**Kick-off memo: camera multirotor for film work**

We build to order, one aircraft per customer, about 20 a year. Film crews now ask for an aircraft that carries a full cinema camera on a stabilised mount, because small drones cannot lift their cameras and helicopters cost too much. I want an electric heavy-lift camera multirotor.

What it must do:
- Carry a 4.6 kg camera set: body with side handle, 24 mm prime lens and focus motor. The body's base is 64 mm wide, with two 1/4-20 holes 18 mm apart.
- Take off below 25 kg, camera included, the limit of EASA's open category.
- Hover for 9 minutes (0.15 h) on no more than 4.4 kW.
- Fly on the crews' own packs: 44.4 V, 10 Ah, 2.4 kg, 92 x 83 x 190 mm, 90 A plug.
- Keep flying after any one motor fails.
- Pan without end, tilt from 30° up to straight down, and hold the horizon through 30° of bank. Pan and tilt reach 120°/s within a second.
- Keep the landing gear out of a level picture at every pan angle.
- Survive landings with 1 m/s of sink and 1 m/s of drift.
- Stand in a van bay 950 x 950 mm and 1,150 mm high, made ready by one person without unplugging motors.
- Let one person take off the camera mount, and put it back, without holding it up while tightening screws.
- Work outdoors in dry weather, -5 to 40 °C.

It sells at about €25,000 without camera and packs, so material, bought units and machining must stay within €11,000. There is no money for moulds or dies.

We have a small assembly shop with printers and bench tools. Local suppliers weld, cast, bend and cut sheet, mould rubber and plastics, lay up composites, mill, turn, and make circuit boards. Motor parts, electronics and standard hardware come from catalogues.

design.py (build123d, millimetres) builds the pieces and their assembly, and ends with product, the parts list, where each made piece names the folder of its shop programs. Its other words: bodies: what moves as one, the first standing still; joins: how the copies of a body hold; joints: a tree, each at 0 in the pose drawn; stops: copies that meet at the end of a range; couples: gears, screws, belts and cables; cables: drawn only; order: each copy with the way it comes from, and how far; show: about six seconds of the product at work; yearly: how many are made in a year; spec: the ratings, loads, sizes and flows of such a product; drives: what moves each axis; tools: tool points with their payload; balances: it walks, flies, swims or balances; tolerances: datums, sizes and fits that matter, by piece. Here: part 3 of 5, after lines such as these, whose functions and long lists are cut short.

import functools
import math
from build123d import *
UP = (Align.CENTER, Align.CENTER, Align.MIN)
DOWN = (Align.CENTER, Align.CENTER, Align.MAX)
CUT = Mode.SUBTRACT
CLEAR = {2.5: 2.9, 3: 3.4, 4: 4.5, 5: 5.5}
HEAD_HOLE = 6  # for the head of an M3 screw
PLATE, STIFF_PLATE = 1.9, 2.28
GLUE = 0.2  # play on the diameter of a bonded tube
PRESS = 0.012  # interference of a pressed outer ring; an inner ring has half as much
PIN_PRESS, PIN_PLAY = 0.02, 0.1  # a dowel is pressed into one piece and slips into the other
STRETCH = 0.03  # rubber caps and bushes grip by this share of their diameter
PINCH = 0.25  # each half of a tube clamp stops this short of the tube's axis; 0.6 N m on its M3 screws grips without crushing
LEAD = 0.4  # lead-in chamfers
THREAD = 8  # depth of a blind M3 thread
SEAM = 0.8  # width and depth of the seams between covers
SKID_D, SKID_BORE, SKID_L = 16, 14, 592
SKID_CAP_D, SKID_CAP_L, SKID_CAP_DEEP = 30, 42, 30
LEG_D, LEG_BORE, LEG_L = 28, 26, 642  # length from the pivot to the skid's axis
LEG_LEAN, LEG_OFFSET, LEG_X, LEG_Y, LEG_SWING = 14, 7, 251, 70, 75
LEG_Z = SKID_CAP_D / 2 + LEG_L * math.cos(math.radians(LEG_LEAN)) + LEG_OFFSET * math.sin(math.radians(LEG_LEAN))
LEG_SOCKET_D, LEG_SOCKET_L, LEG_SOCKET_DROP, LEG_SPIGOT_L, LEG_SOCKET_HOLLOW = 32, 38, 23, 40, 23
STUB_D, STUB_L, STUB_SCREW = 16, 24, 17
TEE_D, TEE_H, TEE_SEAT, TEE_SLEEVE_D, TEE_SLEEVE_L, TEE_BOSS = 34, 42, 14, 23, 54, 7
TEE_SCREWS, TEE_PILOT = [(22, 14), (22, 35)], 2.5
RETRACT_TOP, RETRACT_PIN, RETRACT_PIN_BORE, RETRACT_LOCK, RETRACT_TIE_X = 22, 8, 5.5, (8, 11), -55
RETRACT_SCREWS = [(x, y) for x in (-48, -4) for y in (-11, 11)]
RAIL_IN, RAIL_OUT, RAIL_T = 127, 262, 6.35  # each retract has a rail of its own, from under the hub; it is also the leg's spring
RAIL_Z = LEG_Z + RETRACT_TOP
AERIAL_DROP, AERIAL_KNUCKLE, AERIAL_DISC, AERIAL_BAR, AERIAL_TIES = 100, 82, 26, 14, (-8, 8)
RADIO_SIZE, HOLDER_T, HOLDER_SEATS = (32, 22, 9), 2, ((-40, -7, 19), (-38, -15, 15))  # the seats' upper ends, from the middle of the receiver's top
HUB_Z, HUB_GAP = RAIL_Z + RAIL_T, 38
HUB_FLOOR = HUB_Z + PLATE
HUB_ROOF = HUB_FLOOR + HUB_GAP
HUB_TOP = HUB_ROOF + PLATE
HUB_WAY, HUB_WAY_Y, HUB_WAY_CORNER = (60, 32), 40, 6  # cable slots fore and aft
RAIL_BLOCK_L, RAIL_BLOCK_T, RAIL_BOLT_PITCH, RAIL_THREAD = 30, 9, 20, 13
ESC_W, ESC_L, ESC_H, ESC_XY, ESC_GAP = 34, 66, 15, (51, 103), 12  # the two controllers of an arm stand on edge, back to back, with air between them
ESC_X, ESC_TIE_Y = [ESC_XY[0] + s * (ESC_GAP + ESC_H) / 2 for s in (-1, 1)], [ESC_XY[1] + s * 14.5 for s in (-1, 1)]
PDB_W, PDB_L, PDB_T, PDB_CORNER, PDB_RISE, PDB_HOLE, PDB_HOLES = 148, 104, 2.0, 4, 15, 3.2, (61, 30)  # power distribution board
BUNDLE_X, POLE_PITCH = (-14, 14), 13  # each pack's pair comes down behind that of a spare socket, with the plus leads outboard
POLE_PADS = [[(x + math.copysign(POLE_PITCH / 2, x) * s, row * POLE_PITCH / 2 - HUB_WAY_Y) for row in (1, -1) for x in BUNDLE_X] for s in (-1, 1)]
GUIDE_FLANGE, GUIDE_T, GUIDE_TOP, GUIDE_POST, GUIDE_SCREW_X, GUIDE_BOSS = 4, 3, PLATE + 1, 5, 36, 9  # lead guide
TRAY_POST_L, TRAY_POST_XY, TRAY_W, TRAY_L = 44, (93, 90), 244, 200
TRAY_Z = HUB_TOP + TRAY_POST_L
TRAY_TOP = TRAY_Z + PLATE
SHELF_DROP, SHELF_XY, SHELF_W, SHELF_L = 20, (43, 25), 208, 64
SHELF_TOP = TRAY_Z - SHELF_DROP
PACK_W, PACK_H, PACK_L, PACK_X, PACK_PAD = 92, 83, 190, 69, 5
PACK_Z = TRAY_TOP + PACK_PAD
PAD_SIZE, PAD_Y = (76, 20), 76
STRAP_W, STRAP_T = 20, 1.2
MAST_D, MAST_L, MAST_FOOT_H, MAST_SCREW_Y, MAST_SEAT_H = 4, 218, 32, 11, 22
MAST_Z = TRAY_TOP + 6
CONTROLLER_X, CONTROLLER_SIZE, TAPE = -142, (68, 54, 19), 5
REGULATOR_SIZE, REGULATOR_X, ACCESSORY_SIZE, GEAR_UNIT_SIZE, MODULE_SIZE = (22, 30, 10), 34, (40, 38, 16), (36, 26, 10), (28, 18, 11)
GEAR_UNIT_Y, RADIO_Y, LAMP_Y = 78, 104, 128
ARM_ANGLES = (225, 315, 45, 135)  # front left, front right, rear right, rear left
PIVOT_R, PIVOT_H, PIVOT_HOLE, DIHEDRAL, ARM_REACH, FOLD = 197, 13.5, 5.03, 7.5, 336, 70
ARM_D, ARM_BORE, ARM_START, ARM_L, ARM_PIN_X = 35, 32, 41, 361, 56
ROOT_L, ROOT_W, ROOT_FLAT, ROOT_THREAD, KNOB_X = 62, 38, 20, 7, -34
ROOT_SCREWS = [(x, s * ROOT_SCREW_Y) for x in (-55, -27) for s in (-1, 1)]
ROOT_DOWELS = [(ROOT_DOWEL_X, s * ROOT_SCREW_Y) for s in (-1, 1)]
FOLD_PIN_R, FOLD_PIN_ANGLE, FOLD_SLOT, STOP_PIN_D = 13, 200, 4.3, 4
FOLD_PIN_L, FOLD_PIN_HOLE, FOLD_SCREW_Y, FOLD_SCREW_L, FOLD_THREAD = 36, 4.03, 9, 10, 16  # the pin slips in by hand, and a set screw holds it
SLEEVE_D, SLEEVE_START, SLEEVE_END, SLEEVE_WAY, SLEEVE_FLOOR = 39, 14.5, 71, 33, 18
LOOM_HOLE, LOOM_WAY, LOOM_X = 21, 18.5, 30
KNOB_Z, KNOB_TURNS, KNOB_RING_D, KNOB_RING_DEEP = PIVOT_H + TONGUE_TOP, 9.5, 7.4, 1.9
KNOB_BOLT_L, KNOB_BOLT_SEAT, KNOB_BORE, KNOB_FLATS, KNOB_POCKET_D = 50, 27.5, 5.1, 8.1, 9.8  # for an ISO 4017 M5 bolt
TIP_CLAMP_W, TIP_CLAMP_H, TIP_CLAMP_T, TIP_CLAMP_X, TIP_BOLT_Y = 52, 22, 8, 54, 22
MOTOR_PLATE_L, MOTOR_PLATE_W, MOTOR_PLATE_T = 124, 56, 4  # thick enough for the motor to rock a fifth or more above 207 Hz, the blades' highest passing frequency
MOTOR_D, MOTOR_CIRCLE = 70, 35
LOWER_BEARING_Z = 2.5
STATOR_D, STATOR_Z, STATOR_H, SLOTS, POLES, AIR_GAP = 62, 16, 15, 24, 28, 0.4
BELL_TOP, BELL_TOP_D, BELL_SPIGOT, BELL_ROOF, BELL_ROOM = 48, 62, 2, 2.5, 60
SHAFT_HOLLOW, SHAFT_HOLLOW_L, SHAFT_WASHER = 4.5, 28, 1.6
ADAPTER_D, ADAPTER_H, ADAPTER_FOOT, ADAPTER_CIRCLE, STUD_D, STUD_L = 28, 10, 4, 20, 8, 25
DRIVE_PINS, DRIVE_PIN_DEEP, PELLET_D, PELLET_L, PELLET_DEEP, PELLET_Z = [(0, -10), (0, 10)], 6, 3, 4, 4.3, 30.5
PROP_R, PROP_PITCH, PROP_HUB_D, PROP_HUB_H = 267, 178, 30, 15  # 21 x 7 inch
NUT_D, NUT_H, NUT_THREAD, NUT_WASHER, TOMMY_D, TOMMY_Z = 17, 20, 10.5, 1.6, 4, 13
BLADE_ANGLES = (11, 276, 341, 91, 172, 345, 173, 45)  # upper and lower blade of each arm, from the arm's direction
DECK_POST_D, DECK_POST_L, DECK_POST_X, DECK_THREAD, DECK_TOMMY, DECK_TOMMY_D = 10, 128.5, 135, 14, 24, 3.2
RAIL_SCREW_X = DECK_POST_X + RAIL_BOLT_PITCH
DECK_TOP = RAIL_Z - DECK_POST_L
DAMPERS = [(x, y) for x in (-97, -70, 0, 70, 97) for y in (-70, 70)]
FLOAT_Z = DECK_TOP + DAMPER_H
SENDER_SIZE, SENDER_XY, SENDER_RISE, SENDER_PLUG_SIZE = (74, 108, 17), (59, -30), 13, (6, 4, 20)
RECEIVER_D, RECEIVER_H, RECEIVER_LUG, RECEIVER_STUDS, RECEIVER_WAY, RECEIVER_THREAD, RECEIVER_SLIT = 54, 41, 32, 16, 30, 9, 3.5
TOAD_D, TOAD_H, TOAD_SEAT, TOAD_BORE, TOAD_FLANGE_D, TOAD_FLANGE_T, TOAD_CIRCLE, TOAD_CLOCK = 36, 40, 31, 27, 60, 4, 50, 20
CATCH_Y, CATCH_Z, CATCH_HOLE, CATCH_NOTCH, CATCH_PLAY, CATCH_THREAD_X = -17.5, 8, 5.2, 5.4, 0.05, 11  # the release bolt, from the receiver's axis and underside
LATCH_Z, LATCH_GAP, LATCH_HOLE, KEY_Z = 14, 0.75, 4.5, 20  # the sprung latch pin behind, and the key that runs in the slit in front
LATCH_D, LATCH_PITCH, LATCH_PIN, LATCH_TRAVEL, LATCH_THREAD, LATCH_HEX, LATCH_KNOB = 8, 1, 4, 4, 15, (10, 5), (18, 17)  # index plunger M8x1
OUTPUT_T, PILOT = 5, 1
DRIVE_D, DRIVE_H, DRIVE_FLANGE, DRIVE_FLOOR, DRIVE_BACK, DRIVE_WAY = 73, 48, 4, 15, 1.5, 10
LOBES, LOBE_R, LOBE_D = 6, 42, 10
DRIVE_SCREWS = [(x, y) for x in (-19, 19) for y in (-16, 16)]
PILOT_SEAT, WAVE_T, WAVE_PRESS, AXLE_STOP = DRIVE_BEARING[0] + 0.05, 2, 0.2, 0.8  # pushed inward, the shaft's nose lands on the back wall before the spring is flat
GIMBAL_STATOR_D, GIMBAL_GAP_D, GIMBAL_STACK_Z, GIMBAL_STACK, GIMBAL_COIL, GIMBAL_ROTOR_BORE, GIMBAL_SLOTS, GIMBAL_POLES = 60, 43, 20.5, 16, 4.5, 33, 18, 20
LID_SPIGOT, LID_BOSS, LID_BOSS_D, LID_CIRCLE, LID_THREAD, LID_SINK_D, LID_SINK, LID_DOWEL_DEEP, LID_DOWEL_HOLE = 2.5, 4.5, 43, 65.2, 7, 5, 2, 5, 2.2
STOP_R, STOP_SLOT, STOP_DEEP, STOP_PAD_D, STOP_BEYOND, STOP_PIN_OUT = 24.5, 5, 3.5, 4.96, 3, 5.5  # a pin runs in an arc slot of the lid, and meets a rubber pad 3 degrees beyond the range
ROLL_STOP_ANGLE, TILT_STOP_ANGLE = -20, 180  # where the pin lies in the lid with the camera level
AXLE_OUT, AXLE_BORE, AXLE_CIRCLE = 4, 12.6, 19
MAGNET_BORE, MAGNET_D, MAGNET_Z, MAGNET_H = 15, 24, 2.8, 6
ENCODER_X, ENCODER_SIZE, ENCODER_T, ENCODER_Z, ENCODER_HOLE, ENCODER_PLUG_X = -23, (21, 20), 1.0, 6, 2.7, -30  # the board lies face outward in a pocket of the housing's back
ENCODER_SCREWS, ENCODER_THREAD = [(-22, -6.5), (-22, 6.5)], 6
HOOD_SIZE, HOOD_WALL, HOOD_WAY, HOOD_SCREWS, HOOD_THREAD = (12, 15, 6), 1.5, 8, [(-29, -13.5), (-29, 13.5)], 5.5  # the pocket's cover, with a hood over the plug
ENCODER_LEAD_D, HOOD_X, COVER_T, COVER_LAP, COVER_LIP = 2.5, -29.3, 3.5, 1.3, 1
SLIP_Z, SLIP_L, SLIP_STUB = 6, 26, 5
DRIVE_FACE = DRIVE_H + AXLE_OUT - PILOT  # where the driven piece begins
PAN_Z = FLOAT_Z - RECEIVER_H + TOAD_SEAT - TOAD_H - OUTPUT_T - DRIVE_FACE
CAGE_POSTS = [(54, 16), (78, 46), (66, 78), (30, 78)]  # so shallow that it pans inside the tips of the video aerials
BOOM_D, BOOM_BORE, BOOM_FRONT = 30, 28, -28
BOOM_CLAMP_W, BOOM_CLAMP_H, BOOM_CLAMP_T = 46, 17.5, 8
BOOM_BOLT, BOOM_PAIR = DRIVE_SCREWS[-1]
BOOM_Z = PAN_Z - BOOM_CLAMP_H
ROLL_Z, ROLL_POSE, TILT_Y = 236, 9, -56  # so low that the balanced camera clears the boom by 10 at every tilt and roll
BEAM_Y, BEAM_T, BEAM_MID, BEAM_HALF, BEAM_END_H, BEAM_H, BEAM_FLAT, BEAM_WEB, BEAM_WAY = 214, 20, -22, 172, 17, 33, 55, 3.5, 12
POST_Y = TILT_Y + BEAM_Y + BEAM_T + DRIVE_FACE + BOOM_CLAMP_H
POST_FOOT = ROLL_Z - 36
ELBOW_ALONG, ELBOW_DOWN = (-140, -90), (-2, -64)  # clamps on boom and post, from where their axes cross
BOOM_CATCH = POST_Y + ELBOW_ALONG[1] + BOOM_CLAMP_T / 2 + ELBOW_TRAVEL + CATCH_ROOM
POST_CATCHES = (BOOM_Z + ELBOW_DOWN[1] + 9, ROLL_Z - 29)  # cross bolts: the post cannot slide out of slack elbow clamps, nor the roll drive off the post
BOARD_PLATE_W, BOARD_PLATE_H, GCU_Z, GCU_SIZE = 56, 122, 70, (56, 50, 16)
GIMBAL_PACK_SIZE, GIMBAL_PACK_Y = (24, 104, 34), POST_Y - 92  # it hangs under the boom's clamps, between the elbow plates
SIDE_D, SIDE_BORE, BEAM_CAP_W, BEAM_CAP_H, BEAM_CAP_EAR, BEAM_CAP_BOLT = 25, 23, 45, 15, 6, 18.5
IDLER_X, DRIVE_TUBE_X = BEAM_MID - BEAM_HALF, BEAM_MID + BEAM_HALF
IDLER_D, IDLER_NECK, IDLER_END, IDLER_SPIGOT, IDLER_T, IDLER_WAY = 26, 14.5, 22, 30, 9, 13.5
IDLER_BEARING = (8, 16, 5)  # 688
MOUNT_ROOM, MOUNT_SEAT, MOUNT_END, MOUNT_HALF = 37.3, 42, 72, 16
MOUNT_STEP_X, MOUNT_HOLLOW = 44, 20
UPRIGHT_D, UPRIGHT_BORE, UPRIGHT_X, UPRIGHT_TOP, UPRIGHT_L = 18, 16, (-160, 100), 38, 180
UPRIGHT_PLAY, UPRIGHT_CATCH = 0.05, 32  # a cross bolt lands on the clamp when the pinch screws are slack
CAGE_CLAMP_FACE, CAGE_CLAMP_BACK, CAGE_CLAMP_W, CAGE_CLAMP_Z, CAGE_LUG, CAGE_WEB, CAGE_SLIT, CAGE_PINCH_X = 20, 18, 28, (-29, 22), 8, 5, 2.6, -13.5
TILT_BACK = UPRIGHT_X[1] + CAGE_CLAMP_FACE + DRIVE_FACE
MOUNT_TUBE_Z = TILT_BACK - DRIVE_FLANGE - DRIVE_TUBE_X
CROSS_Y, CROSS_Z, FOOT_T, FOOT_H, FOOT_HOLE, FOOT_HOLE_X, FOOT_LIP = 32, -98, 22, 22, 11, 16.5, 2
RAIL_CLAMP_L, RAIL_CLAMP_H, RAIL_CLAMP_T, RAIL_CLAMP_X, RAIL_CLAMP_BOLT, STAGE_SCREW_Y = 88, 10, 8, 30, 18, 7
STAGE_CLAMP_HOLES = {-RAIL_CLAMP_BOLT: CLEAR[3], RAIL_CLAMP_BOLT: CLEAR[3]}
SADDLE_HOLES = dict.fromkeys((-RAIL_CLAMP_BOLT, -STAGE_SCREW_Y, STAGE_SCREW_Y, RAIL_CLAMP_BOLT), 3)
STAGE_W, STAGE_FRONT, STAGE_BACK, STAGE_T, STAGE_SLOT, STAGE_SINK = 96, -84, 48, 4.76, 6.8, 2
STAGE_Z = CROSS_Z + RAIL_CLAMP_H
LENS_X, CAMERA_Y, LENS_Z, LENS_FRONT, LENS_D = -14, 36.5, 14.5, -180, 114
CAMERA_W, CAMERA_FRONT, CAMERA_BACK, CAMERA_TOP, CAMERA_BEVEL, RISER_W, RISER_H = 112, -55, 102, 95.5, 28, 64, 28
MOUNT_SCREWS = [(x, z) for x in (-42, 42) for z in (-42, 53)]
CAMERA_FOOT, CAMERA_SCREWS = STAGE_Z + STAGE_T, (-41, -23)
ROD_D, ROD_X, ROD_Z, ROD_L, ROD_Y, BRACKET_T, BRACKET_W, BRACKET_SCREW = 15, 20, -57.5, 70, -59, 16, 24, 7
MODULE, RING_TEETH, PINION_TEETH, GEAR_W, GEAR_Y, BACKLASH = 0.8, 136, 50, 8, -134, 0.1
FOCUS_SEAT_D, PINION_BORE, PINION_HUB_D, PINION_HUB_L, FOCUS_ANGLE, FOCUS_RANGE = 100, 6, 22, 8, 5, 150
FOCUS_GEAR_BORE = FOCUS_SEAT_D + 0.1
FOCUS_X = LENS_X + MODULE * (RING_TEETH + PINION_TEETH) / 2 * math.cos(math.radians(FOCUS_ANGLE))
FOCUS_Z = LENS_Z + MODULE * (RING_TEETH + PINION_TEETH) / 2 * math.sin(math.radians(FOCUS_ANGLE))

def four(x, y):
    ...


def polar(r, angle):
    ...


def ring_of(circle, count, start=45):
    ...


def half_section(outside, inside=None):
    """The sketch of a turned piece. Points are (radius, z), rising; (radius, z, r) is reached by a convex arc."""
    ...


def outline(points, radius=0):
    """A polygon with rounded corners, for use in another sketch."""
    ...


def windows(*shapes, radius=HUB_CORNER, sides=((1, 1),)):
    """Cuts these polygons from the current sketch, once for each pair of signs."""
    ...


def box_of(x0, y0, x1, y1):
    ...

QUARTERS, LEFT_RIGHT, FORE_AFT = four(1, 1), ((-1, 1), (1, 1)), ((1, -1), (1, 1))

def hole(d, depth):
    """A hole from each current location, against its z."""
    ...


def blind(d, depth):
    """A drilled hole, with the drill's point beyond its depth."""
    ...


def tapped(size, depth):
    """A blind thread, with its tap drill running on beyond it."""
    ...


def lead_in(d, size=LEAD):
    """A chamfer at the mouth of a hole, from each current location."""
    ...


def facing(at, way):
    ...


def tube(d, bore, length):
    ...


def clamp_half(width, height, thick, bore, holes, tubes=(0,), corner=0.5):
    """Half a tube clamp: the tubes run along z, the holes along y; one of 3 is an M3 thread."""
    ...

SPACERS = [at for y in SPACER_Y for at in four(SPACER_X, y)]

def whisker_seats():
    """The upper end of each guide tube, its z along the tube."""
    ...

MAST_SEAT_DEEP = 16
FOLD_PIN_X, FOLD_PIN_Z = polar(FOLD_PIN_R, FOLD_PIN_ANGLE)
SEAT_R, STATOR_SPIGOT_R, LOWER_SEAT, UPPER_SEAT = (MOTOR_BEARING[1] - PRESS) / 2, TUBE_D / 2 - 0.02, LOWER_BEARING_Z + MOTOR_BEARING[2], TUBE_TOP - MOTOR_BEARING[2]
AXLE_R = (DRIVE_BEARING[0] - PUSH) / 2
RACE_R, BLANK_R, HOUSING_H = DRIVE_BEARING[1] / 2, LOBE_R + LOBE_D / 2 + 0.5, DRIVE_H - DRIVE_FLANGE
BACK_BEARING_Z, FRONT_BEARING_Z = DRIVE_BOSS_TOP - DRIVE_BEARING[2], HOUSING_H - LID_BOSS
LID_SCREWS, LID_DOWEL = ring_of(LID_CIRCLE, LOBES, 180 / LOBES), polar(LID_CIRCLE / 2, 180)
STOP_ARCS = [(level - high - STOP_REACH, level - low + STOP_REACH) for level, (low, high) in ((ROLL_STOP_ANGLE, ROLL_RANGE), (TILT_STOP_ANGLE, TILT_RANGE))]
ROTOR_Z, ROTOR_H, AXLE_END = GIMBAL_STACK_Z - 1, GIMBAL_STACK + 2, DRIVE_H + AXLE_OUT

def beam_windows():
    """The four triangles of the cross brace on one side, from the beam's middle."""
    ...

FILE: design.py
def make_roll_beam():
    """The roll axis is z through the origin; its shaft seats in the face at z = 0."""
    ear = BEAM_CAP_W / 2
    half = [(BEAM_FLAT, BEAM_H), (BEAM_HALF - 20, BEAM_END_H), (BEAM_HALF - 13, ear), (BEAM_HALF - PINCH, ear)]
    right = [*half, *[(x, -y) for x, y in half[::-1]]]
    with BuildPart() as part:
        with BuildSketch() as side:
            with Locations((BEAM_MID, 0)):
                add(outline([*right, *[(-x, -y) for x, y in right]]))
            fillet([v for v in side.vertices() if abs(abs(v.Y) - BEAM_END_H) < 0.01], 8)
            with Locations((IDLER_X, 0), (DRIVE_TUBE_X, 0)):
                Circle(SIDE_D / 2, mode=CUT)
            for s in (-1, 1):
                for window in beam_windows():
                    with BuildSketch(mode=CUT) as opening:
                        add(outline([(BEAM_MID + s * x, y) for x, y in window]))
                        offset(amount=-BEAM_WEB / 2, kind=Kind.INTERSECTION)
                        fillet(opening.vertices(), 3.3)
            top, far, near = BEAM_H - BEAM_WEB, BEAM_MID - BEAM_FLAT + BEAM_WEB / 2, BEAM_MID + BEAM_FLAT - BEAM_WEB / 2
            windows(box_of(far, -top, -17, top), [(-13, top), (near, top), (near, -1), (17, -1), (17, 16), (-13, 16)], box_of(-13, -top, near, -16), radius=3.3)
            Circle(BEAM_WAY / 2, mode=CUT)
            with Locations(polar(STOP_R, ROLL_STOP_ANGLE)):
                Circle((STOP_PIN_D - PIN_PRESS) / 2, mode=CUT)
            with Locations(*ring_of(AXLE_CIRCLE, 4)):
                Circle(CLEAR[3] / 2, mode=CUT)
        extrude(amount=BEAM_T)
        with Locations(Rot(180, 0, 0)):
            hole(PILOT_SEAT, PILOT)
        with Locations(*[facing((BEAM_MID + s * (BEAM_HALF - PINCH), y, BEAM_T / 2), (s, 0, 0)) for s in (-1, 1) for y in (-BEAM_CAP_BOLT, BEAM_CAP_BOLT)]):
            tapped(3, THREAD)
    return part.part


def make_beam_cap():
    with BuildPart() as part:
        with BuildSketch() as side:
            Circle(BEAM_CAP_H)
            Rectangle(BEAM_CAP_W, 2 * BEAM_CAP_EAR)
            fillet(side.vertices().filter_by_position(Axis.X, -BEAM_CAP_H, BEAM_CAP_H), 3.25)
            Circle(SIDE_D / 2, mode=CUT)
            with Locations((0, PINCH)):
                Rectangle(2 * BEAM_CAP_W, BEAM_CAP_W, align=(Align.CENTER, Align.MAX), mode=CUT)
        extrude(amount=BEAM_T / 2, both=True)
        with Locations(*[facing((x, BEAM_CAP_EAR, 0), (0, 1, 0)) for x in (-BEAM_CAP_BOLT, BEAM_CAP_BOLT)]):
            hole(CLEAR[3], BEAM_CAP_EAR)
    return part.part


def make_tilt_mount():
    """Between the flanges of the tilt drive, whose axis is z; the side tube enters along -x."""
    x, y = polar(LOBE_R, 180 / LOBES)
    width = HOUSING_H - DRIVE_FLANGE
    with BuildPart() as part:
        with BuildSketch() as side:
            add(outline([(x - 5, -y - 5), (x + 6, -y - 5), (x + 17, -MOUNT_HALF), (MOUNT_END, -MOUNT_HALF), (MOUNT_END, MOUNT_HALF), (x + 17, MOUNT_HALF), (x + 6, y + 5), (x - 5, y + 5)]))
            fillet([v for v in side.vertices() if abs(v.X - x - 17) < 0.01], 8)
            Circle(MOUNT_ROOM, mode=CUT)
        extrude(amount=width)
        with Locations((MOUNT_STEP_X, 0, MOUNT_TUBE_Z + MOUNT_HALF)):
            Box(MOUNT_END, DRIVE_D, width, align=(Align.MIN, Align.CENTER, Align.MIN), mode=CUT)
        with Locations(*[facing((x, s * y, z), (0, 0, z - 1)) for s in (-1, 1) for z in (0, width)]):
            tapped(3, THREAD)
        with Locations(facing((MOUNT_END, 0, MOUNT_TUBE_Z), (1, 0, 0))):
            hole(SIDE_D + GLUE, MOUNT_END - MOUNT_SEAT)
            lead_in(SIDE_D + GLUE)
            hole(MOUNT_HOLLOW, MOUNT_END)
    return part.part


IDLER_SPIGOT_R, IDLER_TOP = (SIDE_BORE - GLUE) / 2, IDLER_END + IDLER_SPIGOT
IDLER_OUT = [(0, -IDLER_D / 2), (IDLER_D / 2, 0, IDLER_D / 2), (IDLER_D / 2, IDLER_END), (IDLER_SPIGOT_R, IDLER_END), (IDLER_SPIGOT_R, IDLER_TOP - 0.6), (IDLER_SPIGOT_R - 0.6, IDLER_TOP)]
IDLER_IN = [(0, -IDLER_D / 2), (0, IDLER_END - 3), (9, IDLER_END - 3), (9, IDLER_TOP)]


def make_idler_housing():
    """The side tube runs along z; the tilt axis is x, and the bearing goes in from +x."""
    with BuildPart() as part:
        revolve(half_section(IDLER_OUT, IDLER_IN), Axis.Z)
        with Locations((-IDLER_T / 2 - 10, 0, IDLER_NECK), (IDLER_T / 2 + 10, 0, IDLER_NECK)):
            Box(20, 2 * IDLER_D, 2 * IDLER_D, align=DOWN, mode=CUT)
        with Locations(facing((IDLER_T / 2, 0, 0), (1, 0, 0))):
            hole(IDLER_BEARING[1] - PRESS, IDLER_BEARING[2])
            lead_in(IDLER_BEARING[1] - PRESS)
            hole(IDLER_WAY, IDLER_T)
    return part.part


STUB_R, STUB_FLANGE, STUB_SEAT = (IDLER_BEARING[0] + PRESS / 2) / 2, 6, UPRIGHT_X[0] - CAGE_CLAMP_FACE - IDLER_X - IDLER_T / 2
STUB_OUT = [(AXLE_R - LEAD, -PILOT), (AXLE_R, LEAD - PILOT), (AXLE_R, STUB_FLANGE), (5.25, STUB_FLANGE), (5.25, STUB_SEAT), (STUB_R, STUB_SEAT), (STUB_R, STUB_SEAT + 7), (STUB_R - LEAD, STUB_SEAT + 7.5)]


def make_idler_axle():
    with BuildPart() as part:
        revolve(half_section(STUB_OUT), Axis.Z)
        with Locations(*[(x, y, STUB_FLANGE) for x, y in ring_of(AXLE_CIRCLE, 4)]):
            hole(3, STUB_FLANGE + PILOT)
    return part.part


CAGE_GAP = (CAGE_CLAMP_Z[0] + CAGE_LUG, CAGE_CLAMP_Z[1] - CAGE_LUG)
CAGE_PINCH_Z, CAGE_BORE, CAGE_PIN_DEEP = [(a + b) / 2 for a, b in zip(CAGE_CLAMP_Z, CAGE_GAP)], UPRIGHT_D + UPRIGHT_PLAY, 8

def make_cage_clamp():
    """The upright slides along z to balance the camera's height; the face at +x bolts to the tilt shaft."""
    low, high = CAGE_CLAMP_Z
    with BuildPart() as part:
        with BuildSketch(Plane.XY.offset(low)):
            with Locations(((CAGE_CLAMP_FACE - CAGE_CLAMP_BACK) / 2, 0)):
                RectangleRounded(CAGE_CLAMP_FACE + CAGE_CLAMP_BACK, CAGE_CLAMP_W, 1)
            Circle(CAGE_BORE / 2, mode=CUT)
            Rectangle(2 * CAGE_CLAMP_BACK, CAGE_SLIT, align=(Align.MAX, Align.CENTER), mode=CUT)
        extrude(amount=high - low)
        with Locations(facing((0, 0, low), (0, 0, -1))):
            lead_in(CAGE_BORE, 2 * LEAD)
        with Locations((CAGE_CLAMP_FACE - CAGE_WEB, 0, CAGE_GAP[0])):
            Box(60, 60, CAGE_GAP[1] - CAGE_GAP[0], align=(Align.MAX, Align.CENTER, Align.MIN), mode=CUT)
        with Locations(facing((CAGE_CLAMP_FACE, 0, 0), (1, 0, 0))):
            hole(PILOT_SEAT, PILOT)
            hole(DRIVE_WAY, CAGE_WEB)
            with Locations(*ring_of(AXLE_CIRCLE, 4)):
                hole(CLEAR[3], CAGE_WEB)
        with Locations(facing((CAGE_CLAMP_FACE, 0, -STOP_R), (1, 0, 0))):
            blind(STOP_PIN_D - PIN_PRESS, CAGE_PIN_DEEP)
        with Locations(*[facing((CAGE_PINCH_X, -CAGE_CLAMP_W / 2, z), (0, -1, 0)) for z in CAGE_PINCH_Z]):
            hole(CLEAR[3], CAGE_CLAMP_W / 2)
            hole(3, CAGE_CLAMP_W)
    return part.part


def make_cage_foot():
    """The cross tubes go in along -z as far as a lip, which sets the uprights' spacing; the upright runs along y."""
    with BuildPart() as part:
        with BuildSketch():
            SlotCenterToCenter(2 * CROSS_Y, FOOT_H)
            with Locations(*[(s * x, 0) for s in (-1, 1) for x in (FOOT_HOLE_X, CROSS_Y)]):
                Circle(FOOT_HOLE / 2, mode=CUT)
        extrude(amount=FOOT_T / 2, both=True)
        with Locations((-CROSS_Y, 0, FOOT_T / 2), (CROSS_Y, 0, FOOT_T / 2)):
            hole(SKID_D + GLUE, FOOT_T - FOOT_LIP)
            lead_in(SKID_D + GLUE)
        with Locations(facing((0, FOOT_H / 2, 0), (0, 1, 0))):
            hole(UPRIGHT_D + GLUE, FOOT_H)
            lead_in(UPRIGHT_D + GLUE)
    return part.part


def make_rubber_foot():
    bore = UPRIGHT_D * (1 - STRETCH) / 2
    with BuildPart() as part:
        revolve(half_section([(9.5, 0), (11.5, 2, 2), (11.5, 9), (10.5, 10)], [(0, 0), (0, 3), (bore, 3), (bore, 10)]), Axis.Z)
    return part.part


def make_stage_saddle():
    return clamp_half(RAIL_CLAMP_L, RAIL_CLAMP_H, RAIL_CLAMP_T, SKID_D, SADDLE_HOLES, (-CROSS_Y, CROSS_Y), 1.5)


def make_stage_clamp():
    return clamp_half(RAIL_CLAMP_L, RAIL_CLAMP_H, RAIL_CLAMP_T, SKID_D, STAGE_CLAMP_HOLES, (-CROSS_Y, CROSS_Y), 1.5)


def bracket_screws():
    return [(ROD_X - LENS_X + s * BRACKET_SCREW, ROD_Y - BRACKET_T / 2) for s in (-1, 1)]


def make_camera_stage():
    with BuildPart() as part:
        with BuildSketch():
            with Locations((0, (STAGE_FRONT + STAGE_BACK) / 2)):
                RectangleRounded(STAGE_W, STAGE_BACK - STAGE_FRONT, 5)
            with Locations((0, CAMERA_Y + sum(CAMERA_SCREWS) / 2)):
                SlotOverall(45, STAGE_SLOT, rotation=90, mode=CUT)  # the camera slides 10 each way for balance
            with Locations(*four(RAIL_CLAMP_X, STAGE_SCREW_Y), *bracket_screws()):
                Circle(CLEAR[3] / 2, mode=CUT)
            windows(box_of(9, -19, 23, 42), box_of(29, 15, 43, 42), sides=LEFT_RIGHT)
            windows(box_of(-42, -55, 26, -26), box_of(-42, -79, -18, -61))
        extrude(amount=STAGE_T)
        with Locations(*[(x, y, STAGE_T) for x, y in four(RAIL_CLAMP_X, STAGE_SCREW_Y)]):
            hole(HEAD_HOLE, STAGE_SINK)
    return part.part


def make_rod_bracket():
    """The rod runs along z; the foot lies at -y."""
    drop = ROD_Z - CAMERA_FOOT
    with BuildPart() as part:
        with BuildSketch():
            Circle(BRACKET_W / 2)
            Rectangle(BRACKET_W, drop, align=(Align.CENTER, Align.MAX))
            Circle((ROD_D + 0.1) / 2, mode=CUT)
        extrude(amount=BRACKET_T)
        with Locations(*[facing((s * BRACKET_SCREW, -drop, BRACKET_T / 2), (0, -1, 0)) for s in (-1, 1)]):
            tapped(3, THREAD)
    return part.part


# Camera set. The body's pieces lie about the lens axis, which is y; lens and gears lie along z, which points forward

def make_camera_body():
    foot, top, w = CAMERA_FOOT - LENS_Z, CAMERA_TOP - LENS_Z, CAMERA_W / 2
    with BuildPart() as part:
        with BuildSketch(Plane.XZ.offset(-CAMERA_FRONT)):
            right = [(RISER_W / 2, foot), (RISER_W / 2, foot + RISER_H), (w, foot + RISER_H), (w, top - 9), (w - 6, top)]
            add(outline([*right, *[(-x, z) for x, z in right[::-1]]], 2))
        extrude(amount=CAMERA_FRONT - CAMERA_BACK)
        with BuildSketch(Plane.YZ):  # the top falls toward the front and the back
            add(outline([(CAMERA_FRONT, top - 7), (CAMERA_FRONT + 10, top - 7), (CAMERA_FRONT + 17, top), (CAMERA_FRONT, top)]))
            add(outline([(CAMERA_BACK, top - CAMERA_BEVEL), (CAMERA_BACK, top), (CAMERA_BACK - CAMERA_BEVEL, top)]))
        extrude(amount=w, both=True, mode=CUT)
        with BuildSketch():
            for s in (-1, 1):
                add(outline([(s * w, CAMERA_BACK - CAMERA_BEVEL), (s * w, CAMERA_BACK), (s * (w - CAMERA_BEVEL), CAMERA_BACK)]))
        extrude(amount=-foot, both=True, mode=CUT)
        with Locations((0, CAMERA_FRONT + 16, top - 3)):
            with GridLocations(12.5, 1, 8, 1):
                Box(7, 14, 8, mode=CUT)  # air slots
        with BuildSketch(Plane.XZ.offset(2)):  # fan grille
            add(outline([(-42, top), (42, top), (30, top + 11), (-30, top + 11)]))
        extrude(amount=-76)
        with Locations((0, 36, top + 8)):
            with GridLocations(1, 12, 1, 6):
                Box(90, 6, 8, mode=CUT)
        with BuildSketch(Plane.XZ.offset(-CAMERA_FRONT - 10)):  # media module
            add(outline([(w, 62), (w + 12, 58), (w + 27, 42), (w + 29, -58), (w, -66)], 1.5))
        extrude(amount=-119)
        with Locations(*[facing((w + x, CAMERA_FRONT + 10, z), (0, -1, 0)) for x, z in ((17, 4), (17, -8))]):
            hole(6, 3)
        with Locations((0, CAMERA_FRONT, top - 15)):
            Box(CAMERA_W, 2 * SEAM, SEAM, mode=CUT)  # under the top plate
        with Locations(facing((0, CAMERA_FRONT, 0), (0, -1, 0))):
            hole(54, 25)
        with Locations(*[facing((x, CAMERA_FRONT, z), (0, -1, 0)) for x, z in MOUNT_SCREWS]):
            hole(3, 8)
        with Locations(*[facing((0, y, foot), (0, 0, -1)) for y in CAMERA_SCREWS]):
            hole(6.35, 9)  # 1/4-20 UNC
    return part.part


def make_monitor_socket():
    return tube(16, 9, 4)


def make_lens_mount():
    """PL mount: 54 throat, with its breech ring."""
    with BuildPart() as part:
        with BuildSketch():
            with Locations((0, 6)):
                RectangleRounded(96, 108, 3)
        extrude(amount=6)
        Cylinder(44, 26, align=UP)
        with Locations((0, 0, 9)):
            with PolarLocations(44, 16):
                Box(3, 9, 14, align=UP, mode=CUT)
        Cylinder(27, 26, align=UP, mode=CUT)
        with Locations(*[(x, y, 6) for x, y in MOUNT_SCREWS]):
            hole(CLEAR[3], 6)
    return part.part


def make_side_handle():
    w = -CAMERA_W / 2
    with BuildPart() as part:
        with BuildSketch(Plane.YZ.offset(w)):  # head, with its sloping face
            add(outline([(-50, 12), (-56, 22), (-48, 52), (-20, 62), (20, 62), (20, 12)], 3))
        extrude(amount=-66)
        with BuildSketch(Plane.XY.offset(-91)) as grip:
            add(outline([(w, -46), (w - 34, -46), (w - 40, -56), (w - 60, -52), (w - 62, 18), (w, 18)], 4))
            with Locations((w - 3, -14)):
                Rectangle(6, 64)
        extrude(amount=104)
        with BuildSketch(Plane.XY.offset(-79)):  # seam of the battery door
            add(grip.sketch_local)
            offset(amount=-SEAM, mode=CUT)
        extrude(amount=SEAM, mode=CUT)
        with Locations(*[(w - 48, -56, z) for z in range(-68, 0, 13)]):
            Box(26, 5, 3, mode=CUT)
        with Locations((w - 30, -8, 62)):
            Box(42, 14, 2, mode=CUT)  # display
        with Locations(handle_face(-13)):
            Cylinder(5, 3, align=UP)  # dial
        with Locations((w - 38, -37, 48.5)):
            Cylinder(14, 3)  # finger wheel
        with Locations((w - 31.5, -56, 25.5)):
            Box(46, 4.5, 6, mode=CUT)  # the strip that the front keys lie in
        with Locations(*[facing((w + x, -53.75, 25.5), (0, -1, 0)) for x in (-48, -15)], *[(w + x, 7, 62) for x in range(-45, -14, 10)]):
            Cylinder(2.5, 1.2, align=UP)  # keys
        with Locations(*[facing((w + x, -53.75, 25.5), (0, -1, 0)) for x in (-38, -25)]):
            hole(2, 0.6)  # lamps
    return part.part


def handle_face(x, z=37):
    return facing((x - CAMERA_W / 2, -56 + (z - 22) * 8 / 30, z), (0, -30, 8))


def make_record_button():
    with BuildPart() as part:
        revolve(half_section([(8, 0), (8, 1.5), (0, 3, 25)]), Axis.Z)
    return part.part


LENS_BACK = -CAMERA_FRONT + 26
FOCUS_RING_Z = (-GEAR_Y - 2, -LENS_FRONT - 8)


def make_lens_barrel():
    front, r = -LENS_FRONT, LENS_D / 2
    with BuildPart() as part:
        revolve(half_section([(27, LENS_BACK - 22), (27, LENS_BACK), (45, LENS_BACK), (47, LENS_BACK + 2), (47, LENS_BACK + 16), (49, LENS_BACK + 16), (49, FOCUS_RING_Z[0] - 0.1),
                              (46, FOCUS_RING_Z[0] - 0.1), (46, FOCUS_RING_Z[1] + 0.1), (r - 1, FOCUS_RING_Z[1] + 0.1), (r, FOCUS_RING_Z[1] + 1), (r, front - 1), (r - 1, front)],
                             [(20, LENS_BACK - 22), (20, front - 20), (27, front - 20), (27, front - 11), (31, front - 8), (r - 3, front - 2), (r - 3, front)]), Axis.Z)
        with Locations((0, 0, LENS_BACK + 4)):
            with PolarLocations(47, 48):
                Box(1.6, 2.4, 10, align=UP, mode=CUT)  # iris grip
        with Locations((0, 0, LENS_BACK + 17)):
            with PolarLocations(49, 8, start_angle=90, angular_range=80):
                Box(0.6, 0.6, 4, align=UP, mode=CUT)  # ticks of the iris scale
    return part.part


def make_lens_glass():
    front = -LENS_FRONT
    with BuildPart() as part:
        revolve(half_section([(27, front - 20), (27, front - 16), (0, front - 9, 56)]), Axis.Z)
    return part.part


def make_focus_ring():
    start, end = FOCUS_RING_Z
    with BuildPart() as part:
        revolve(half_section([(FOCUS_SEAT_D / 2, start), (FOCUS_SEAT_D / 2, GEAR_W - GEAR_Y), (52.5, GEAR_W - GEAR_Y), (53.5, end - 10), (53.5, end)], [(46.05, start), (46.05, end)]), Axis.Z)
        with Locations((0, 0, end - 9)):
            with PolarLocations(53.5, 20, start_angle=90 - FOCUS_RANGE, angular_range=2 * FOCUS_RANGE):
                Box(0.6, 0.6, 5, align=UP, mode=CUT)  # ticks of the distance scale
    return part.part


def gear_outline(teeth):
    """Involute teeth of 20 degrees, with one on +x."""
    pitch = MODULE * teeth / 2
    base = pitch * math.cos(math.radians(20))
    involute = lambda r: math.tan(math.acos(base / r)) - math.acos(base / r)
    half = lambda r: math.degrees((math.pi * MODULE / 2 - BACKLASH) / (2 * pitch) + involute(pitch) - involute(r))
    radii = (pitch - 1.25 * MODULE, pitch, pitch + MODULE)
    edges = []
    for a in [360 * k / teeth for k in range(teeth)]:
        up, down = [polar(r, a - half(r)) for r in radii], [polar(r, a + half(r)) for r in radii[::-1]]
        edges += [Edge.make_three_point_arc(*up), Edge.make_line(up[-1], down[0]),
                  Edge.make_three_point_arc(*down), Edge.make_line(down[-1], polar(radii[0], a + 360 / teeth - half(radii[0])))]
    return Face(Wire(edges))


def make_focus_gear():
    with BuildPart() as part:
        extrude(gear_outline(RING_TEETH), GEAR_W)
        Cylinder(FOCUS_GEAR_BORE / 2, GEAR_W, align=UP, mode=CUT)
    return part.part


def make_focus_pinion():
    with BuildPart() as part:
        extrude(gear_outline(PINION_TEETH), GEAR_W)
        Cylinder(PINION_HUB_D / 2, PINION_HUB_L, align=DOWN)
        with Locations((0, 0, GEAR_W)):
            hole(PINION_BORE, GEAR_W + PINION_HUB_L)
        with Locations(facing((PINION_HUB_D / 2, 0, -PINION_HUB_L / 2), (1, 0, 0))):
            hole(3, PINION_HUB_D / 2)
    return part.part


def make_focus_motor():
    """About its output shaft, which is z; the face toward the gear lies on z = 0."""
    rod = (ROD_X - FOCUS_X, ROD_Z - FOCUS_Z)
    with BuildPart() as part:
        with BuildSketch():
            add(outline([(-17, 16), (22, 17), (26, -44), (-13, -38)], 5))
        extrude(amount=20)
        with BuildSketch(Plane.XY.offset(21)):
            add(outline([(-14, -34), (22, -44), (6, -122), (-33, -112)], 3))
        extrude(amount=-40)
        with BuildSketch(Plane.XY.offset(12)):  # the pod of its sockets
            add(outline([(18, -44), (33, -46), (35, -80), (10, -82)], 4))
        extrude(amount=-26)
        with BuildSketch(Plane.XY.offset(6)):  # rod clamp
            with Locations(rod):
                Circle(12)
                Rectangle(22, 18, align=(Align.MIN, Align.CENTER))
                Circle(ROD_D / 2, mode=CUT)
        extrude(amount=-16)
        Cylinder(PINION_BORE / 2 + 0.03, 20, align=UP, mode=CUT)
        for at, d in (((8, 12, 20), 3.5), ((17, 12, 20), 6), ((14, -35, 20), 3.5), ((-7, -29, 20), 3.5), ((-10, -39, 21), 3), ((16, -46, 21), 3)):
            with Locations(at):
                hole(d, 0.8)  # sunk screw heads and a cap
    return part.part


def make_focus_shaft():
    with BuildPart() as part:
        revolve(half_section([(PINION_BORE / 2 - 0.01, -2 - GEAR_W - PINION_HUB_L), (PINION_BORE / 2 - 0.01, 20.1), (9, 20.1), (9, 21.5), (4, 21.5), (4, 23)]), Axis.Z)
        with Locations((PINION_BORE / 2 - 0.5, 0, -2)):
            Box(2, PINION_BORE, GEAR_W + PINION_HUB_L, align=(Align.MIN, Align.CENTER, Align.MAX), mode=CUT)  # flat for the set screw
        with Locations((0, 0, 23)):
            hole(3, 4)  # a gear can be screwed to this end too
    return part.part


# Frames. Arms count from the front left, anticlockwise seen from above; each has its upper motor, then its lower one

X, Y, Z = Vector(1, 0, 0), Vector(0, 1, 0), Vector(0, 0, 1)
FLIP, ALONG_X = Rot(180, 0, 0), Rot(0, 90, 0)


def frame(at, x, z):
    return Plane(at, x_dir=x, z_dir=z).location


def on(frames, *places):
    """Each place in each frame."""
    return [f * p for f in frames for p in places]


def above(points, z):
    return [Pos(x, y, z) for x, y in points]


def below(points, z):
    return [Pos(x, y, z) * FLIP for x, y in points]


def up(z):
    return Pos(0, 0, z)


ROOTS = [Rot(0, 0, a) * Pos(PIVOT_R, 0, HUB_FLOOR) for a in ARM_ANGLES]
ARMS = on(ROOTS, up(PIVOT_H) * Rot(0, -DIHEDRAL, 0))
TIPS = on(ARMS, Pos(ARM_REACH, 0, 0))
MOUNTS = on(TIPS, Location(), FLIP)
MOTORS = on(MOUNTS, up(TIP_CLAMP_H + MOTOR_PLATE_T))
ROTORS = [motor * Rot(0, 0, angle * (-1) ** k) for k, (motor, angle) in enumerate(zip(MOTORS, BLADE_ANGLES))]
PROP_SEAT = BELL_TOP + ADAPTER_H
BOLT_SIDES = (1, -1, 1, -1)  # the heads of the pivot bolts face fore and aft
RETRACTS = [Pos(s * LEG_X, y, LEG_Z) * Rot(0, 0, 90 - 90 * s) for s in (-1, 1) for y in (-LEG_Y, LEG_Y)]
TRUNNIONS = on(RETRACTS, Rot(0, -LEG_LEAN, 0))
LEGS = on(TRUNNIONS, Pos(-LEG_OFFSET, 0, 0))
TEES = on(LEGS, up(-LEG_L))
SKID_X = TEES[-1].position.X
AERIALS = on(LEGS[1::2], up(-AERIAL_DROP))
RADIO = Pos(26 - LEG_X, LEG_Y, HUB_Z)
HOLDER = RADIO * up(RADIO_SIZE[2])
WHISKERS = on([HOLDER], *whisker_seats())
PACKS = [Pos(s * PACK_X, 0, PACK_Z) for s in (-1, 1)]
MAST_TOP = MAST_Z + MAST_L - MAST_SEAT_DEEP + MAST_SEAT_H
GUIDE = Pos(0, -HUB_WAY_Y, HUB_ROOF)
RECEIVER = up(FLOAT_Z - RECEIVER_H)
LATCH = RECEIVER * facing((0, TOAD_D / 2 + LATCH_GAP + LATCH_THREAD, LATCH_Z), Y)
GIMBAL = Pos(0, TILT_Y, ROLL_Z) * Rot(0, ROLL_POSE, 0)
DRIVES = [up(PAN_Z) * Rot(0, 0, 180), frame((0, POST_Y - BOOM_CLAMP_H, ROLL_Z), X, -Y), GIMBAL * frame((TILT_BACK, 0, 0), Z, -X)]
SHAFTS = [DRIVES[0], GIMBAL * frame((0, BEAM_Y + BEAM_T + DRIVE_FACE, 0), X, -Y), DRIVES[2]]
ENCODERS = on(DRIVES, up(ENCODER_Z) * FLIP)
HOODS = on(DRIVES, FLIP)
BEAM = GIMBAL * frame((0, BEAM_Y + BEAM_T, 0), X, -Y)
BEAM_CAPS = [GIMBAL * frame((x, BEAM_Y + BEAM_T / 2, 0), s * Z, Y) for x, s in ((IDLER_X, -1), (DRIVE_TUBE_X, 1))]
BOOM_BOLT_AT = Pos(0, BOOM_CATCH, BOOM_Z)
POST_BOLTS = [facing((0, POST_Y, POST_CATCHES[0]), -Y), facing((0, POST_Y, POST_CATCHES[1]), X)]
SIDE_END = BEAM_Y + BEAM_T + 5
IDLER_SEAT = GIMBAL * facing((IDLER_X + IDLER_T / 2, 0, 0), -X)
CAGE_CLAMPS = [GIMBAL * Pos(UPRIGHT_X[0], 0, 0) * Rot(0, 0, 180), GIMBAL * Pos(UPRIGHT_X[1], 0, 0)]
ELBOW = frame((0, POST_Y, BOOM_Z), Y, X)
ELBOW_CLAMPS = [*[frame((0, POST_Y + y, BOOM_Z), s * Z, Y) for s in (-1, 1) for y in ELBOW_ALONG], *[frame((0, POST_Y, BOOM_Z + z), -s * Y, Z) for s in (-1, 1) for z in ELBOW_DOWN]]
GIMBAL_SUPPLY = frame((0, GIMBAL_PACK_Y - GIMBAL_PACK_SIZE[1] / 2, BOOM_Z - BOOM_CLAMP_W / 2 - 11), Z, -Y)
BOARD_PLATE = frame((0, POST_Y + BOOM_CLAMP_H, ROLL_Z), -X, Y)
GCU_Y = POST_Y + BOOM_CLAMP_H + PLATE
STAGE = GIMBAL * Pos(LENS_X, 0, STAGE_Z)
CAMERA = GIMBAL * Pos(LENS_X, CAMERA_Y, LENS_Z)
LENS = CAMERA * frame((0, 0, 0), X, -Y)
FOCUS_MOTOR = GIMBAL * frame((FOCUS_X, CAMERA_Y + GEAR_Y - GEAR_W - 2, FOCUS_Z), X, -Y)
FOCUS_SHAFT = FOCUS_MOTOR * Rot(0, 0, FOCUS_ANGLE + 180 / PINION_TEETH)
PACK_PLUGS = [frame((-3, -134, 753), (0.55, -0.7, 0.45), (0.6, 0, -0.733)), frame((52, -146, 765), (0.16, 0.8, -0.55), (-0.9, -0.092, -0.396))]
BALANCE_PLUGS = [frame((15, -114, 793), (0.8, 0, -0.6), (0.6, 0, 0.8)), frame((84, -124, 783), (0.7, 0, -0.7), (-0.7, 0, -0.7))]
SENDER_PLUG = facing((101, -1, 629), (-5, -4, -24))
OUTLETS = [frame((37, -126, 720), (0.8, 0.5, 0.27), (0.53, -0.848, 0)), frame((66, -126, 728), (0.8, 0.5, 0.3), (0.53, -0.848, 0))]

PLACES = {
    "Lower hub plate": [up(HUB_Z)],
    "Upper hub plate": [up(HUB_ROOF)],
    "Arm root": ROOTS,
    "Root dowel": on(ROOTS, *above(ROOT_DOWELS, -PLATE)),
    "Root screw": [*on(ROOTS, *below(ROOT_SCREWS, -PLATE)), *on(ROOTS, *above(ROOT_SCREWS, HUB_GAP + PLATE))],
    "Hub spacer": above(SPACERS, HUB_FLOOR),
    "Spacer screw": [*below(SPACERS, HUB_Z), *above(SPACERS, HUB_TOP)],
    "Rail block": [frame((x, y, HUB_FLOOR + HUB_GAP / 2), X, -Y) for x, y in four(DECK_POST_X + RAIL_BOLT_PITCH / 2, LEG_Y)],
    "Board spacer": above(four(*PDB_HOLES), HUB_FLOOR),
    "Board screw": [*below(four(*PDB_HOLES), HUB_Z), *above(four(*PDB_HOLES), HUB_FLOOR + PDB_RISE + PDB_T)],
    "Distribution board": [up(HUB_FLOOR + PDB_RISE)],
    "Current sensor": above(POLE_PADS[1][:2], HUB_FLOOR + PDB_RISE + PDB_T),
    "Lead guide": [GUIDE],
    "Guide screw": on([GUIDE], *above([(-GUIDE_SCREW_X, 0), (GUIDE_SCREW_X, 0)], PLATE)),
    "Lead tie": on([GUIDE], *above([(x, 0) for x in BUNDLE_X], GUIDE_TOP + GUIDE_POST / 2)),
    "Speed controller": [frame((x + s * ESC_GAP / 2, y, HUB_FLOOR + ESC_W / 2), Z, s * X) for x, y in four(*ESC_XY) for s in (-1, 1)],
    "Phase plug": [frame((x + s * (ESC_GAP + ESC_H) / 2, y, HUB_FLOOR + ESC_W / 2), X, y * Y) for x, y in four(ESC_XY[0], ESC_XY[1] + ESC_L / 2) for s in (-1, 1)],
    "Controller tie": [frame((sx * ESC_XY[0] + s * (ESC_GAP + ESC_H) / 2, sy * y, HUB_FLOOR), X, -Y) for sx, sy in four(1, 1) for s in (-1, 1) for y in ESC_TIE_Y],
    "Controller pad": [Pos(CONTROLLER_X, 0, HUB_TOP)],
    "Flight controller": [Pos(CONTROLLER_X, 0, HUB_TOP + TAPE)],
    "Avionics regulator": above([(-REGULATOR_X, 0), (REGULATOR_X, 0)], HUB_TOP),
    "Accessory regulator": [up(HUB_TOP)],
    "Gear controller": [Pos(0, GEAR_UNIT_Y, HUB_TOP)],
    "Inertial sensor": [up(SHELF_TOP)],
    "Status lamp": [Pos(0, LAMP_Y, HUB_TOP)],
    "Telemetry radio": [Pos(0, RADIO_Y, HUB_TOP)],
    "Radio receiver": [RADIO],
    "Whisker holder": [HOLDER],
    "Whisker tube": WHISKERS,
    "Tray post": above(four(*TRAY_POST_XY), HUB_TOP),
    "Tray screw": [*below(four(*TRAY_POST_XY), HUB_ROOF), *above(four(*TRAY_POST_XY), TRAY_TOP)],
    "Battery tray": [up(TRAY_Z)],
    "Shelf spacer": above(four(*SHELF_XY), SHELF_TOP),
    "Shelf screw": [*below(four(*SHELF_XY), SHELF_TOP - PLATE), *above(four(*SHELF_XY), TRAY_TOP)],
    "Sensor shelf": [up(SHELF_TOP - PLATE)],
    "Mast foot": [up(TRAY_TOP)],
    "Mast screw": below([(0, -MAST_SCREW_Y), (0, MAST_SCREW_Y)], TRAY_Z),
    "Mast": [up(MAST_Z)],
    "Mast seat": [up(MAST_TOP - MAST_SEAT_H)],
    "Satellite antenna": [up(MAST_TOP)],
    "Pack pad": on(PACKS, *above([(0, -PAD_Y), (0, PAD_Y)], -PACK_PAD)),
    "Battery cells": PACKS,
    "Battery sleeve": PACKS,
    "Pack strap": PACKS,
    "Strap buckle": [Pos(-41, 0, PACK_Z + PACK_H + STRAP_T)],
    "Pack plug": PACK_PLUGS,
    "Balance plug": BALANCE_PLUGS,
    "Outlet plug": OUTLETS,

    "Arm socket": on(ARMS, ALONG_X),
    "Pivot bolt": [root * facing((0, s * ROOT_W / 2, PIVOT_H), s * Y) for root, s in zip(ROOTS, BOLT_SIDES)],
    "Pivot nut": [root * facing((0, -s * ROOT_W / 2, PIVOT_H), -s * Y) for root, s in zip(ROOTS, BOLT_SIDES)],
    "Fold pin": on(ROOTS, facing((FOLD_PIN_X, -FOLD_PIN_L / 2, PIVOT_H + FOLD_PIN_Z), Y)),
    "Fold screw": on(ROOTS, Pos(FOLD_PIN_X, FOLD_SCREW_Y, PIVOT_H + FOLD_PIN_Z + STOP_PIN_D / 2 + FOLD_SCREW_L)),
    "Knob ring": on(ROOTS, Pos(KNOB_X, 0, KNOB_Z - KNOB_RING_DEEP / 2)),
    "Lock knob": on(ROOTS, Pos(KNOB_X, 0, KNOB_Z)),
    "Lock bolt": on(ROOTS, Pos(KNOB_X, 0, KNOB_Z + KNOB_BOLT_SEAT)),
    "Loom grommet": on(ARMS, Pos(LOOM_X, 0, -SLEEVE_D / 2) * FLIP),
    "Arm tube": on(ARMS, Pos(ARM_START, 0, 0) * ALONG_X),
    "Socket pin": on(ARMS, Pos(ARM_PIN_X, 0, -SLEEVE_D / 2)),
    "Tube end cap": on(ARMS, Pos(ARM_START + ARM_L, 0, 0) * ALONG_X),
    "Tip clamp": on(MOUNTS, *[frame((s * TIP_CLAMP_X, 0, 0), Y, X) for s in (-1, 1)]),
    "Pod pin": on(TIPS, Pos(TIP_CLAMP_X, 0, 0.5 - TIP_CLAMP_H)),
    "Motor plate": on(MOUNTS, up(TIP_CLAMP_H)),
    "Tip bolt": on(MOTORS[::2], *above(four(TIP_CLAMP_X, TIP_BOLT_Y), 0)),
    "Tip nut": on(MOTORS[1::2], *above(four(TIP_CLAMP_X, TIP_BOLT_Y), 0)),

    "Motor base": MOTORS,
    "Motor screw": on(MOTORS, *below(ring_of(MOTOR_CIRCLE, 4), -MOTOR_PLATE_T)),
    "Motor bearing outer ring": on(MOTORS, up(LOWER_BEARING_Z), up(UPPER_SEAT)),
    "Motor bearing inner ring": on(MOTORS, up(LOWER_BEARING_Z), up(UPPER_SEAT)),
    "Motor stator": on(MOTORS, up(STATOR_Z)),
    "Motor windings": on(MOTORS, up(STATOR_Z)),
    "Motor bell": ROTORS,
    "Flux ring": ROTORS,
    "Rotor magnets": on(ROTORS, up(STATOR_Z - 0.5)),
    "Motor shaft": ROTORS,
    "Bearing spacer": on(ROTORS, up(LOWER_SEAT)),
    "Shaft washer": on(ROTORS, up(LOWER_BEARING_Z - SHAFT_WASHER)),
    "Shaft screw": on(ROTORS, up(LOWER_BEARING_Z - SHAFT_WASHER) * FLIP),
    "Propeller adapter": on(ROTORS, up(BELL_TOP)),
    "Adapter screw": on(ROTORS, *above(ring_of(ADAPTER_CIRCLE, 4), BELL_TOP + ADAPTER_FOOT)),
    "Drive pin": on(ROTORS, *above(DRIVE_PINS, PROP_SEAT - DRIVE_PIN_DEEP)),
    "Lock pellet": on(ROTORS, facing((STUD_D / 2 + PELLET_L - PELLET_DEEP, 0, BELL_TOP + PELLET_Z), X)),
    "Propeller CCW": on(ROTORS[::2], up(PROP_SEAT + PROP_HUB_H / 2)),
    "Propeller CW": on(ROTORS[1::2], up(PROP_SEAT + PROP_HUB_H / 2) * FLIP),
    "Propeller washer": on(ROTORS, up(PROP_SEAT + PROP_HUB_H)),
    "Bullet nut": on(ROTORS, up(PROP_SEAT + PROP_HUB_H + NUT_WASHER)),

    "Gear rail": on(RETRACTS, Pos(-LEG_X, 0, RETRACT_TOP)),

    "Rail bolt": below(four(RAIL_SCREW_X, LEG_Y), RAIL_Z),
    "Rail screw": above([*four(DECK_POST_X, LEG_Y), *four(RAIL_SCREW_X, LEG_Y)], HUB_TOP),
    "Retract case": RETRACTS,
    "Retract bushes": RETRACTS,
    "Retract trunnion": TRUNNIONS,
    "Retract screw": on(RETRACTS, *above(RETRACT_SCREWS, RETRACT_TOP + RAIL_T)),
    "Retract tie": on(RETRACTS, frame((RETRACT_TIE_X, 0, 0), Y, X)),
    "Leg socket": on(LEGS, up(-LEG_SOCKET_DROP)),
    "Leg screw": on(LEGS, *[facing((s * LEG_SOCKET_D / 2, 0, -LEG_SOCKET_DROP - STUB_SCREW), s * X) for s in (-1, 1)]),
    "Leg tube": on(TEES, up(TEE_SEAT)),
    "Skid tee": on(TEES, Location(), Rot(0, 0, 180)),
    "Tee screw": on(on(TEES, Location(), Rot(0, 0, 180)), *[facing((TEE_BOSS, y, z), X) for y, z in TEE_SCREWS]),
    "Skid": [facing((s * SKID_X, -SKID_L / 2, SKID_CAP_D / 2), Y) for s in (-1, 1)],
    "Front skid cap": [facing((s * SKID_X, SKID_CAP_DEEP - SKID_L / 2, SKID_CAP_D / 2), -Y) for s in (-1, 1)],
    "Rear skid cap": [facing((s * SKID_X, SKID_L / 2 - SKID_CAP_DEEP, SKID_CAP_D / 2), Y) for s in (-1, 1)],
    "Aerial arm": AERIALS,
    "Aerial tie": on(AERIALS, *[up(z) for z in AERIAL_TIES]),
    "Video aerial": on(AERIALS, Pos(-AERIAL_KNUCKLE, 0, 0)),
    "Aerial screw": on(AERIALS, facing((-AERIAL_KNUCKLE, -7, 0), -Y)),
    "Aerial nut": on(AERIALS, facing((-AERIAL_KNUCKLE, 7, 0), Y)),

    "Deck post": above(four(DECK_POST_X, LEG_Y), DECK_TOP),
    "Deck stud": above(four(DECK_POST_X, LEG_Y), RAIL_Z + 18),
    "Deck": [up(DECK_TOP - STIFF_PLATE)],
    "Deck screw": below(four(DECK_POST_X, LEG_Y), DECK_TOP - STIFF_PLATE),
    "Damper": above(DAMPERS, DECK_TOP),
    "Gimbal plate": [up(FLOAT_Z)],
    "Sender pad": [Pos(SENDER_XY[0], SENDER_XY[1] + 4, FLOAT_Z + PLATE)],
    "Sender plug": [SENDER_PLUG],
    "Video sender": [Pos(*SENDER_XY, FLOAT_Z + PLATE + SENDER_RISE)],
    "Release receiver": [RECEIVER],
    "Release stud": above(four(RECEIVER_STUDS, RECEIVER_STUDS), FLOAT_Z + 22),
    "Release nut": above(four(RECEIVER_STUDS, RECEIVER_STUDS), FLOAT_Z + PLATE),
    "Release bolt": [RECEIVER * facing((-RECEIVER_LUG, CATCH_Y, CATCH_Z), -X)],
    "Latch body": [LATCH],
    "Latch pin": [LATCH],
    "Latch nut": [RECEIVER * facing((0, RECEIVER_D / 2, LATCH_Z), Y)],
    "Release spigot": [RECEIVER * up(TOAD_SEAT - TOAD_H)],
    "Spigot key": [RECEIVER * facing((0, -TOAD_BORE / 2, KEY_Z), -Y)],
    "Spigot screw": above(ring_of(TOAD_CIRCLE, 4, TOAD_CLOCK), PAN_Z + DRIVE_FACE + OUTPUT_T + TOAD_FLANGE_T),
    "Pan flange": [up(PAN_Z + DRIVE_FACE)],
    "Flange screw": above(ring_of(AXLE_CIRCLE, 4), PAN_Z + DRIVE_FACE + OUTPUT_T + 2),

    "Drive housing": DRIVES,
    "Drive lid": DRIVES,
    "Lid screw": on(DRIVES, *above(LID_SCREWS, DRIVE_H - LID_SINK)),
    "Lid dowel": on(DRIVES, Pos(*LID_DOWEL, HOUSING_H - 4)),
    "Stop pad": [drive * Pos(*polar(STOP_R, angle), DRIVE_H) for drive, arc in zip(DRIVES[1:], STOP_ARCS) for angle in arc],
    "Stop pin": [BEAM * Pos(*polar(STOP_R, ROLL_STOP_ANGLE), -STOP_PIN_OUT), CAGE_CLAMPS[1] * facing((CAGE_CLAMP_FACE + STOP_PIN_OUT, 0, -STOP_R), -X)],
    "Wave washer": on(DRIVES, up(BACK_BEARING_Z - WAVE_T)),
    "Drive bearing outer ring": on(DRIVES, up(BACK_BEARING_Z), up(FRONT_BEARING_Z)),
    "Drive bearing inner ring": on(DRIVES, up(BACK_BEARING_Z), up(FRONT_BEARING_Z)),
    "Encoder board": ENCODERS,
    "Encoder screw": on(ENCODERS, *above(ENCODER_SCREWS, ENCODER_T)),
    "Encoder cover": HOODS,
    "Hood screw": on(HOODS, *above(HOOD_SCREWS, HOOD_WALL)),
    "Hood bush": on(HOODS, Pos(HOOD_X, 0, HOOD_SIZE[2])),
    "Gimbal stator": on(DRIVES, up(GIMBAL_STACK_Z)),
    "Gimbal windings": on(DRIVES, up(GIMBAL_STACK_Z)),
    "Gimbal rotor": on(SHAFTS, up(ROTOR_Z)),
    "Drive shaft": SHAFTS,
    "Encoder magnet": on(SHAFTS, up(MAGNET_Z)),
    "Slip ring case": [up(PAN_Z + SLIP_Z)],
    "Slip ring rotor": [up(PAN_Z + SLIP_Z)],
    "Slip ring bush": [up(PAN_Z) * FLIP],

    "Cage frame": [up(PAN_Z - PLATE), up(PAN_Z + DRIVE_H)],
    "Cage post": above(CAGE_POSTS, PAN_Z),
    "Cage screw": [*below(CAGE_POSTS, PAN_Z - PLATE), *above(CAGE_POSTS, PAN_Z + DRIVE_H + PLATE)],
    "Lobe screw": [*below(ring_of(2 * LOBE_R, LOBES, 0)[:2], PAN_Z - PLATE), *above(ring_of(2 * LOBE_R, LOBES, 0)[:2], PAN_Z + DRIVE_H + PLATE)],
    "Lobe spacer": above(ring_of(2 * LOBE_R, LOBES, 0)[:2], PAN_Z + DRIVE_FLANGE),
    "Boom tube": [frame((0, BOOM_FRONT, BOOM_Z), X, Y)],
    "Boom bolt": [BOOM_BOLT_AT * up(BOOM_D / 2)],
    "Boom nut": [BOOM_BOLT_AT * up(-BOOM_D / 2) * FLIP],
    "Post tube": [Pos(0, POST_Y, POST_FOOT)],
    "Post bolt": on(POST_BOLTS, up(BOOM_D / 2)),
    "Post nut": on(POST_BOLTS, up(-BOOM_D / 2) * FLIP),
    "Boom clamp": [*[frame((0, y, BOOM_Z), s * X, Y) for s in (-1, 1) for y in (-BOOM_PAIR, BOOM_PAIR)],
                   *[Pos(0, POST_Y, ROLL_Z + z) * Rot(0, 0, a) for a in (180, 0) for z in (-BOOM_PAIR, BOOM_PAIR)]],
    "Elbow clamp": ELBOW_CLAMPS,
    "Pan bolt": below(DRIVE_SCREWS, PAN_Z - 2 * BOOM_CLAMP_H),
    "Left elbow plate": [ELBOW * up(-BOOM_CLAMP_H - STIFF_PLATE)],
    "Right elbow plate": [ELBOW * up(BOOM_CLAMP_H)],
    "Elbow bolt": on(ELBOW_CLAMPS, facing((-BOOM_BOLT, BOOM_CLAMP_H, 0), Y)),
    "Elbow screw": on(ELBOW_CLAMPS, facing((BOOM_BOLT, BOOM_CLAMP_H + STIFF_PLATE, 0), Y)),
    "Controller plate": [BOARD_PLATE],
    "Roll bolt": on([BOARD_PLATE], *above(DRIVE_SCREWS, PLATE)),
    "Gimbal controller": [BOARD_PLATE * Pos(0, GCU_Z, PLATE)],
    "Controller screw": on([BOARD_PLATE * Pos(0, GCU_Z, 0)], *below(four(21, 17), 0)),
    "Gimbal radio": [frame((-GCU_SIZE[0] / 2, GCU_Y + 2, ROLL_Z + GCU_Z), -Y, -X)],
    "Lens radio": [frame((GCU_SIZE[0] / 2, GCU_Y + 4, ROLL_Z + GCU_Z - 10), Y, X)],
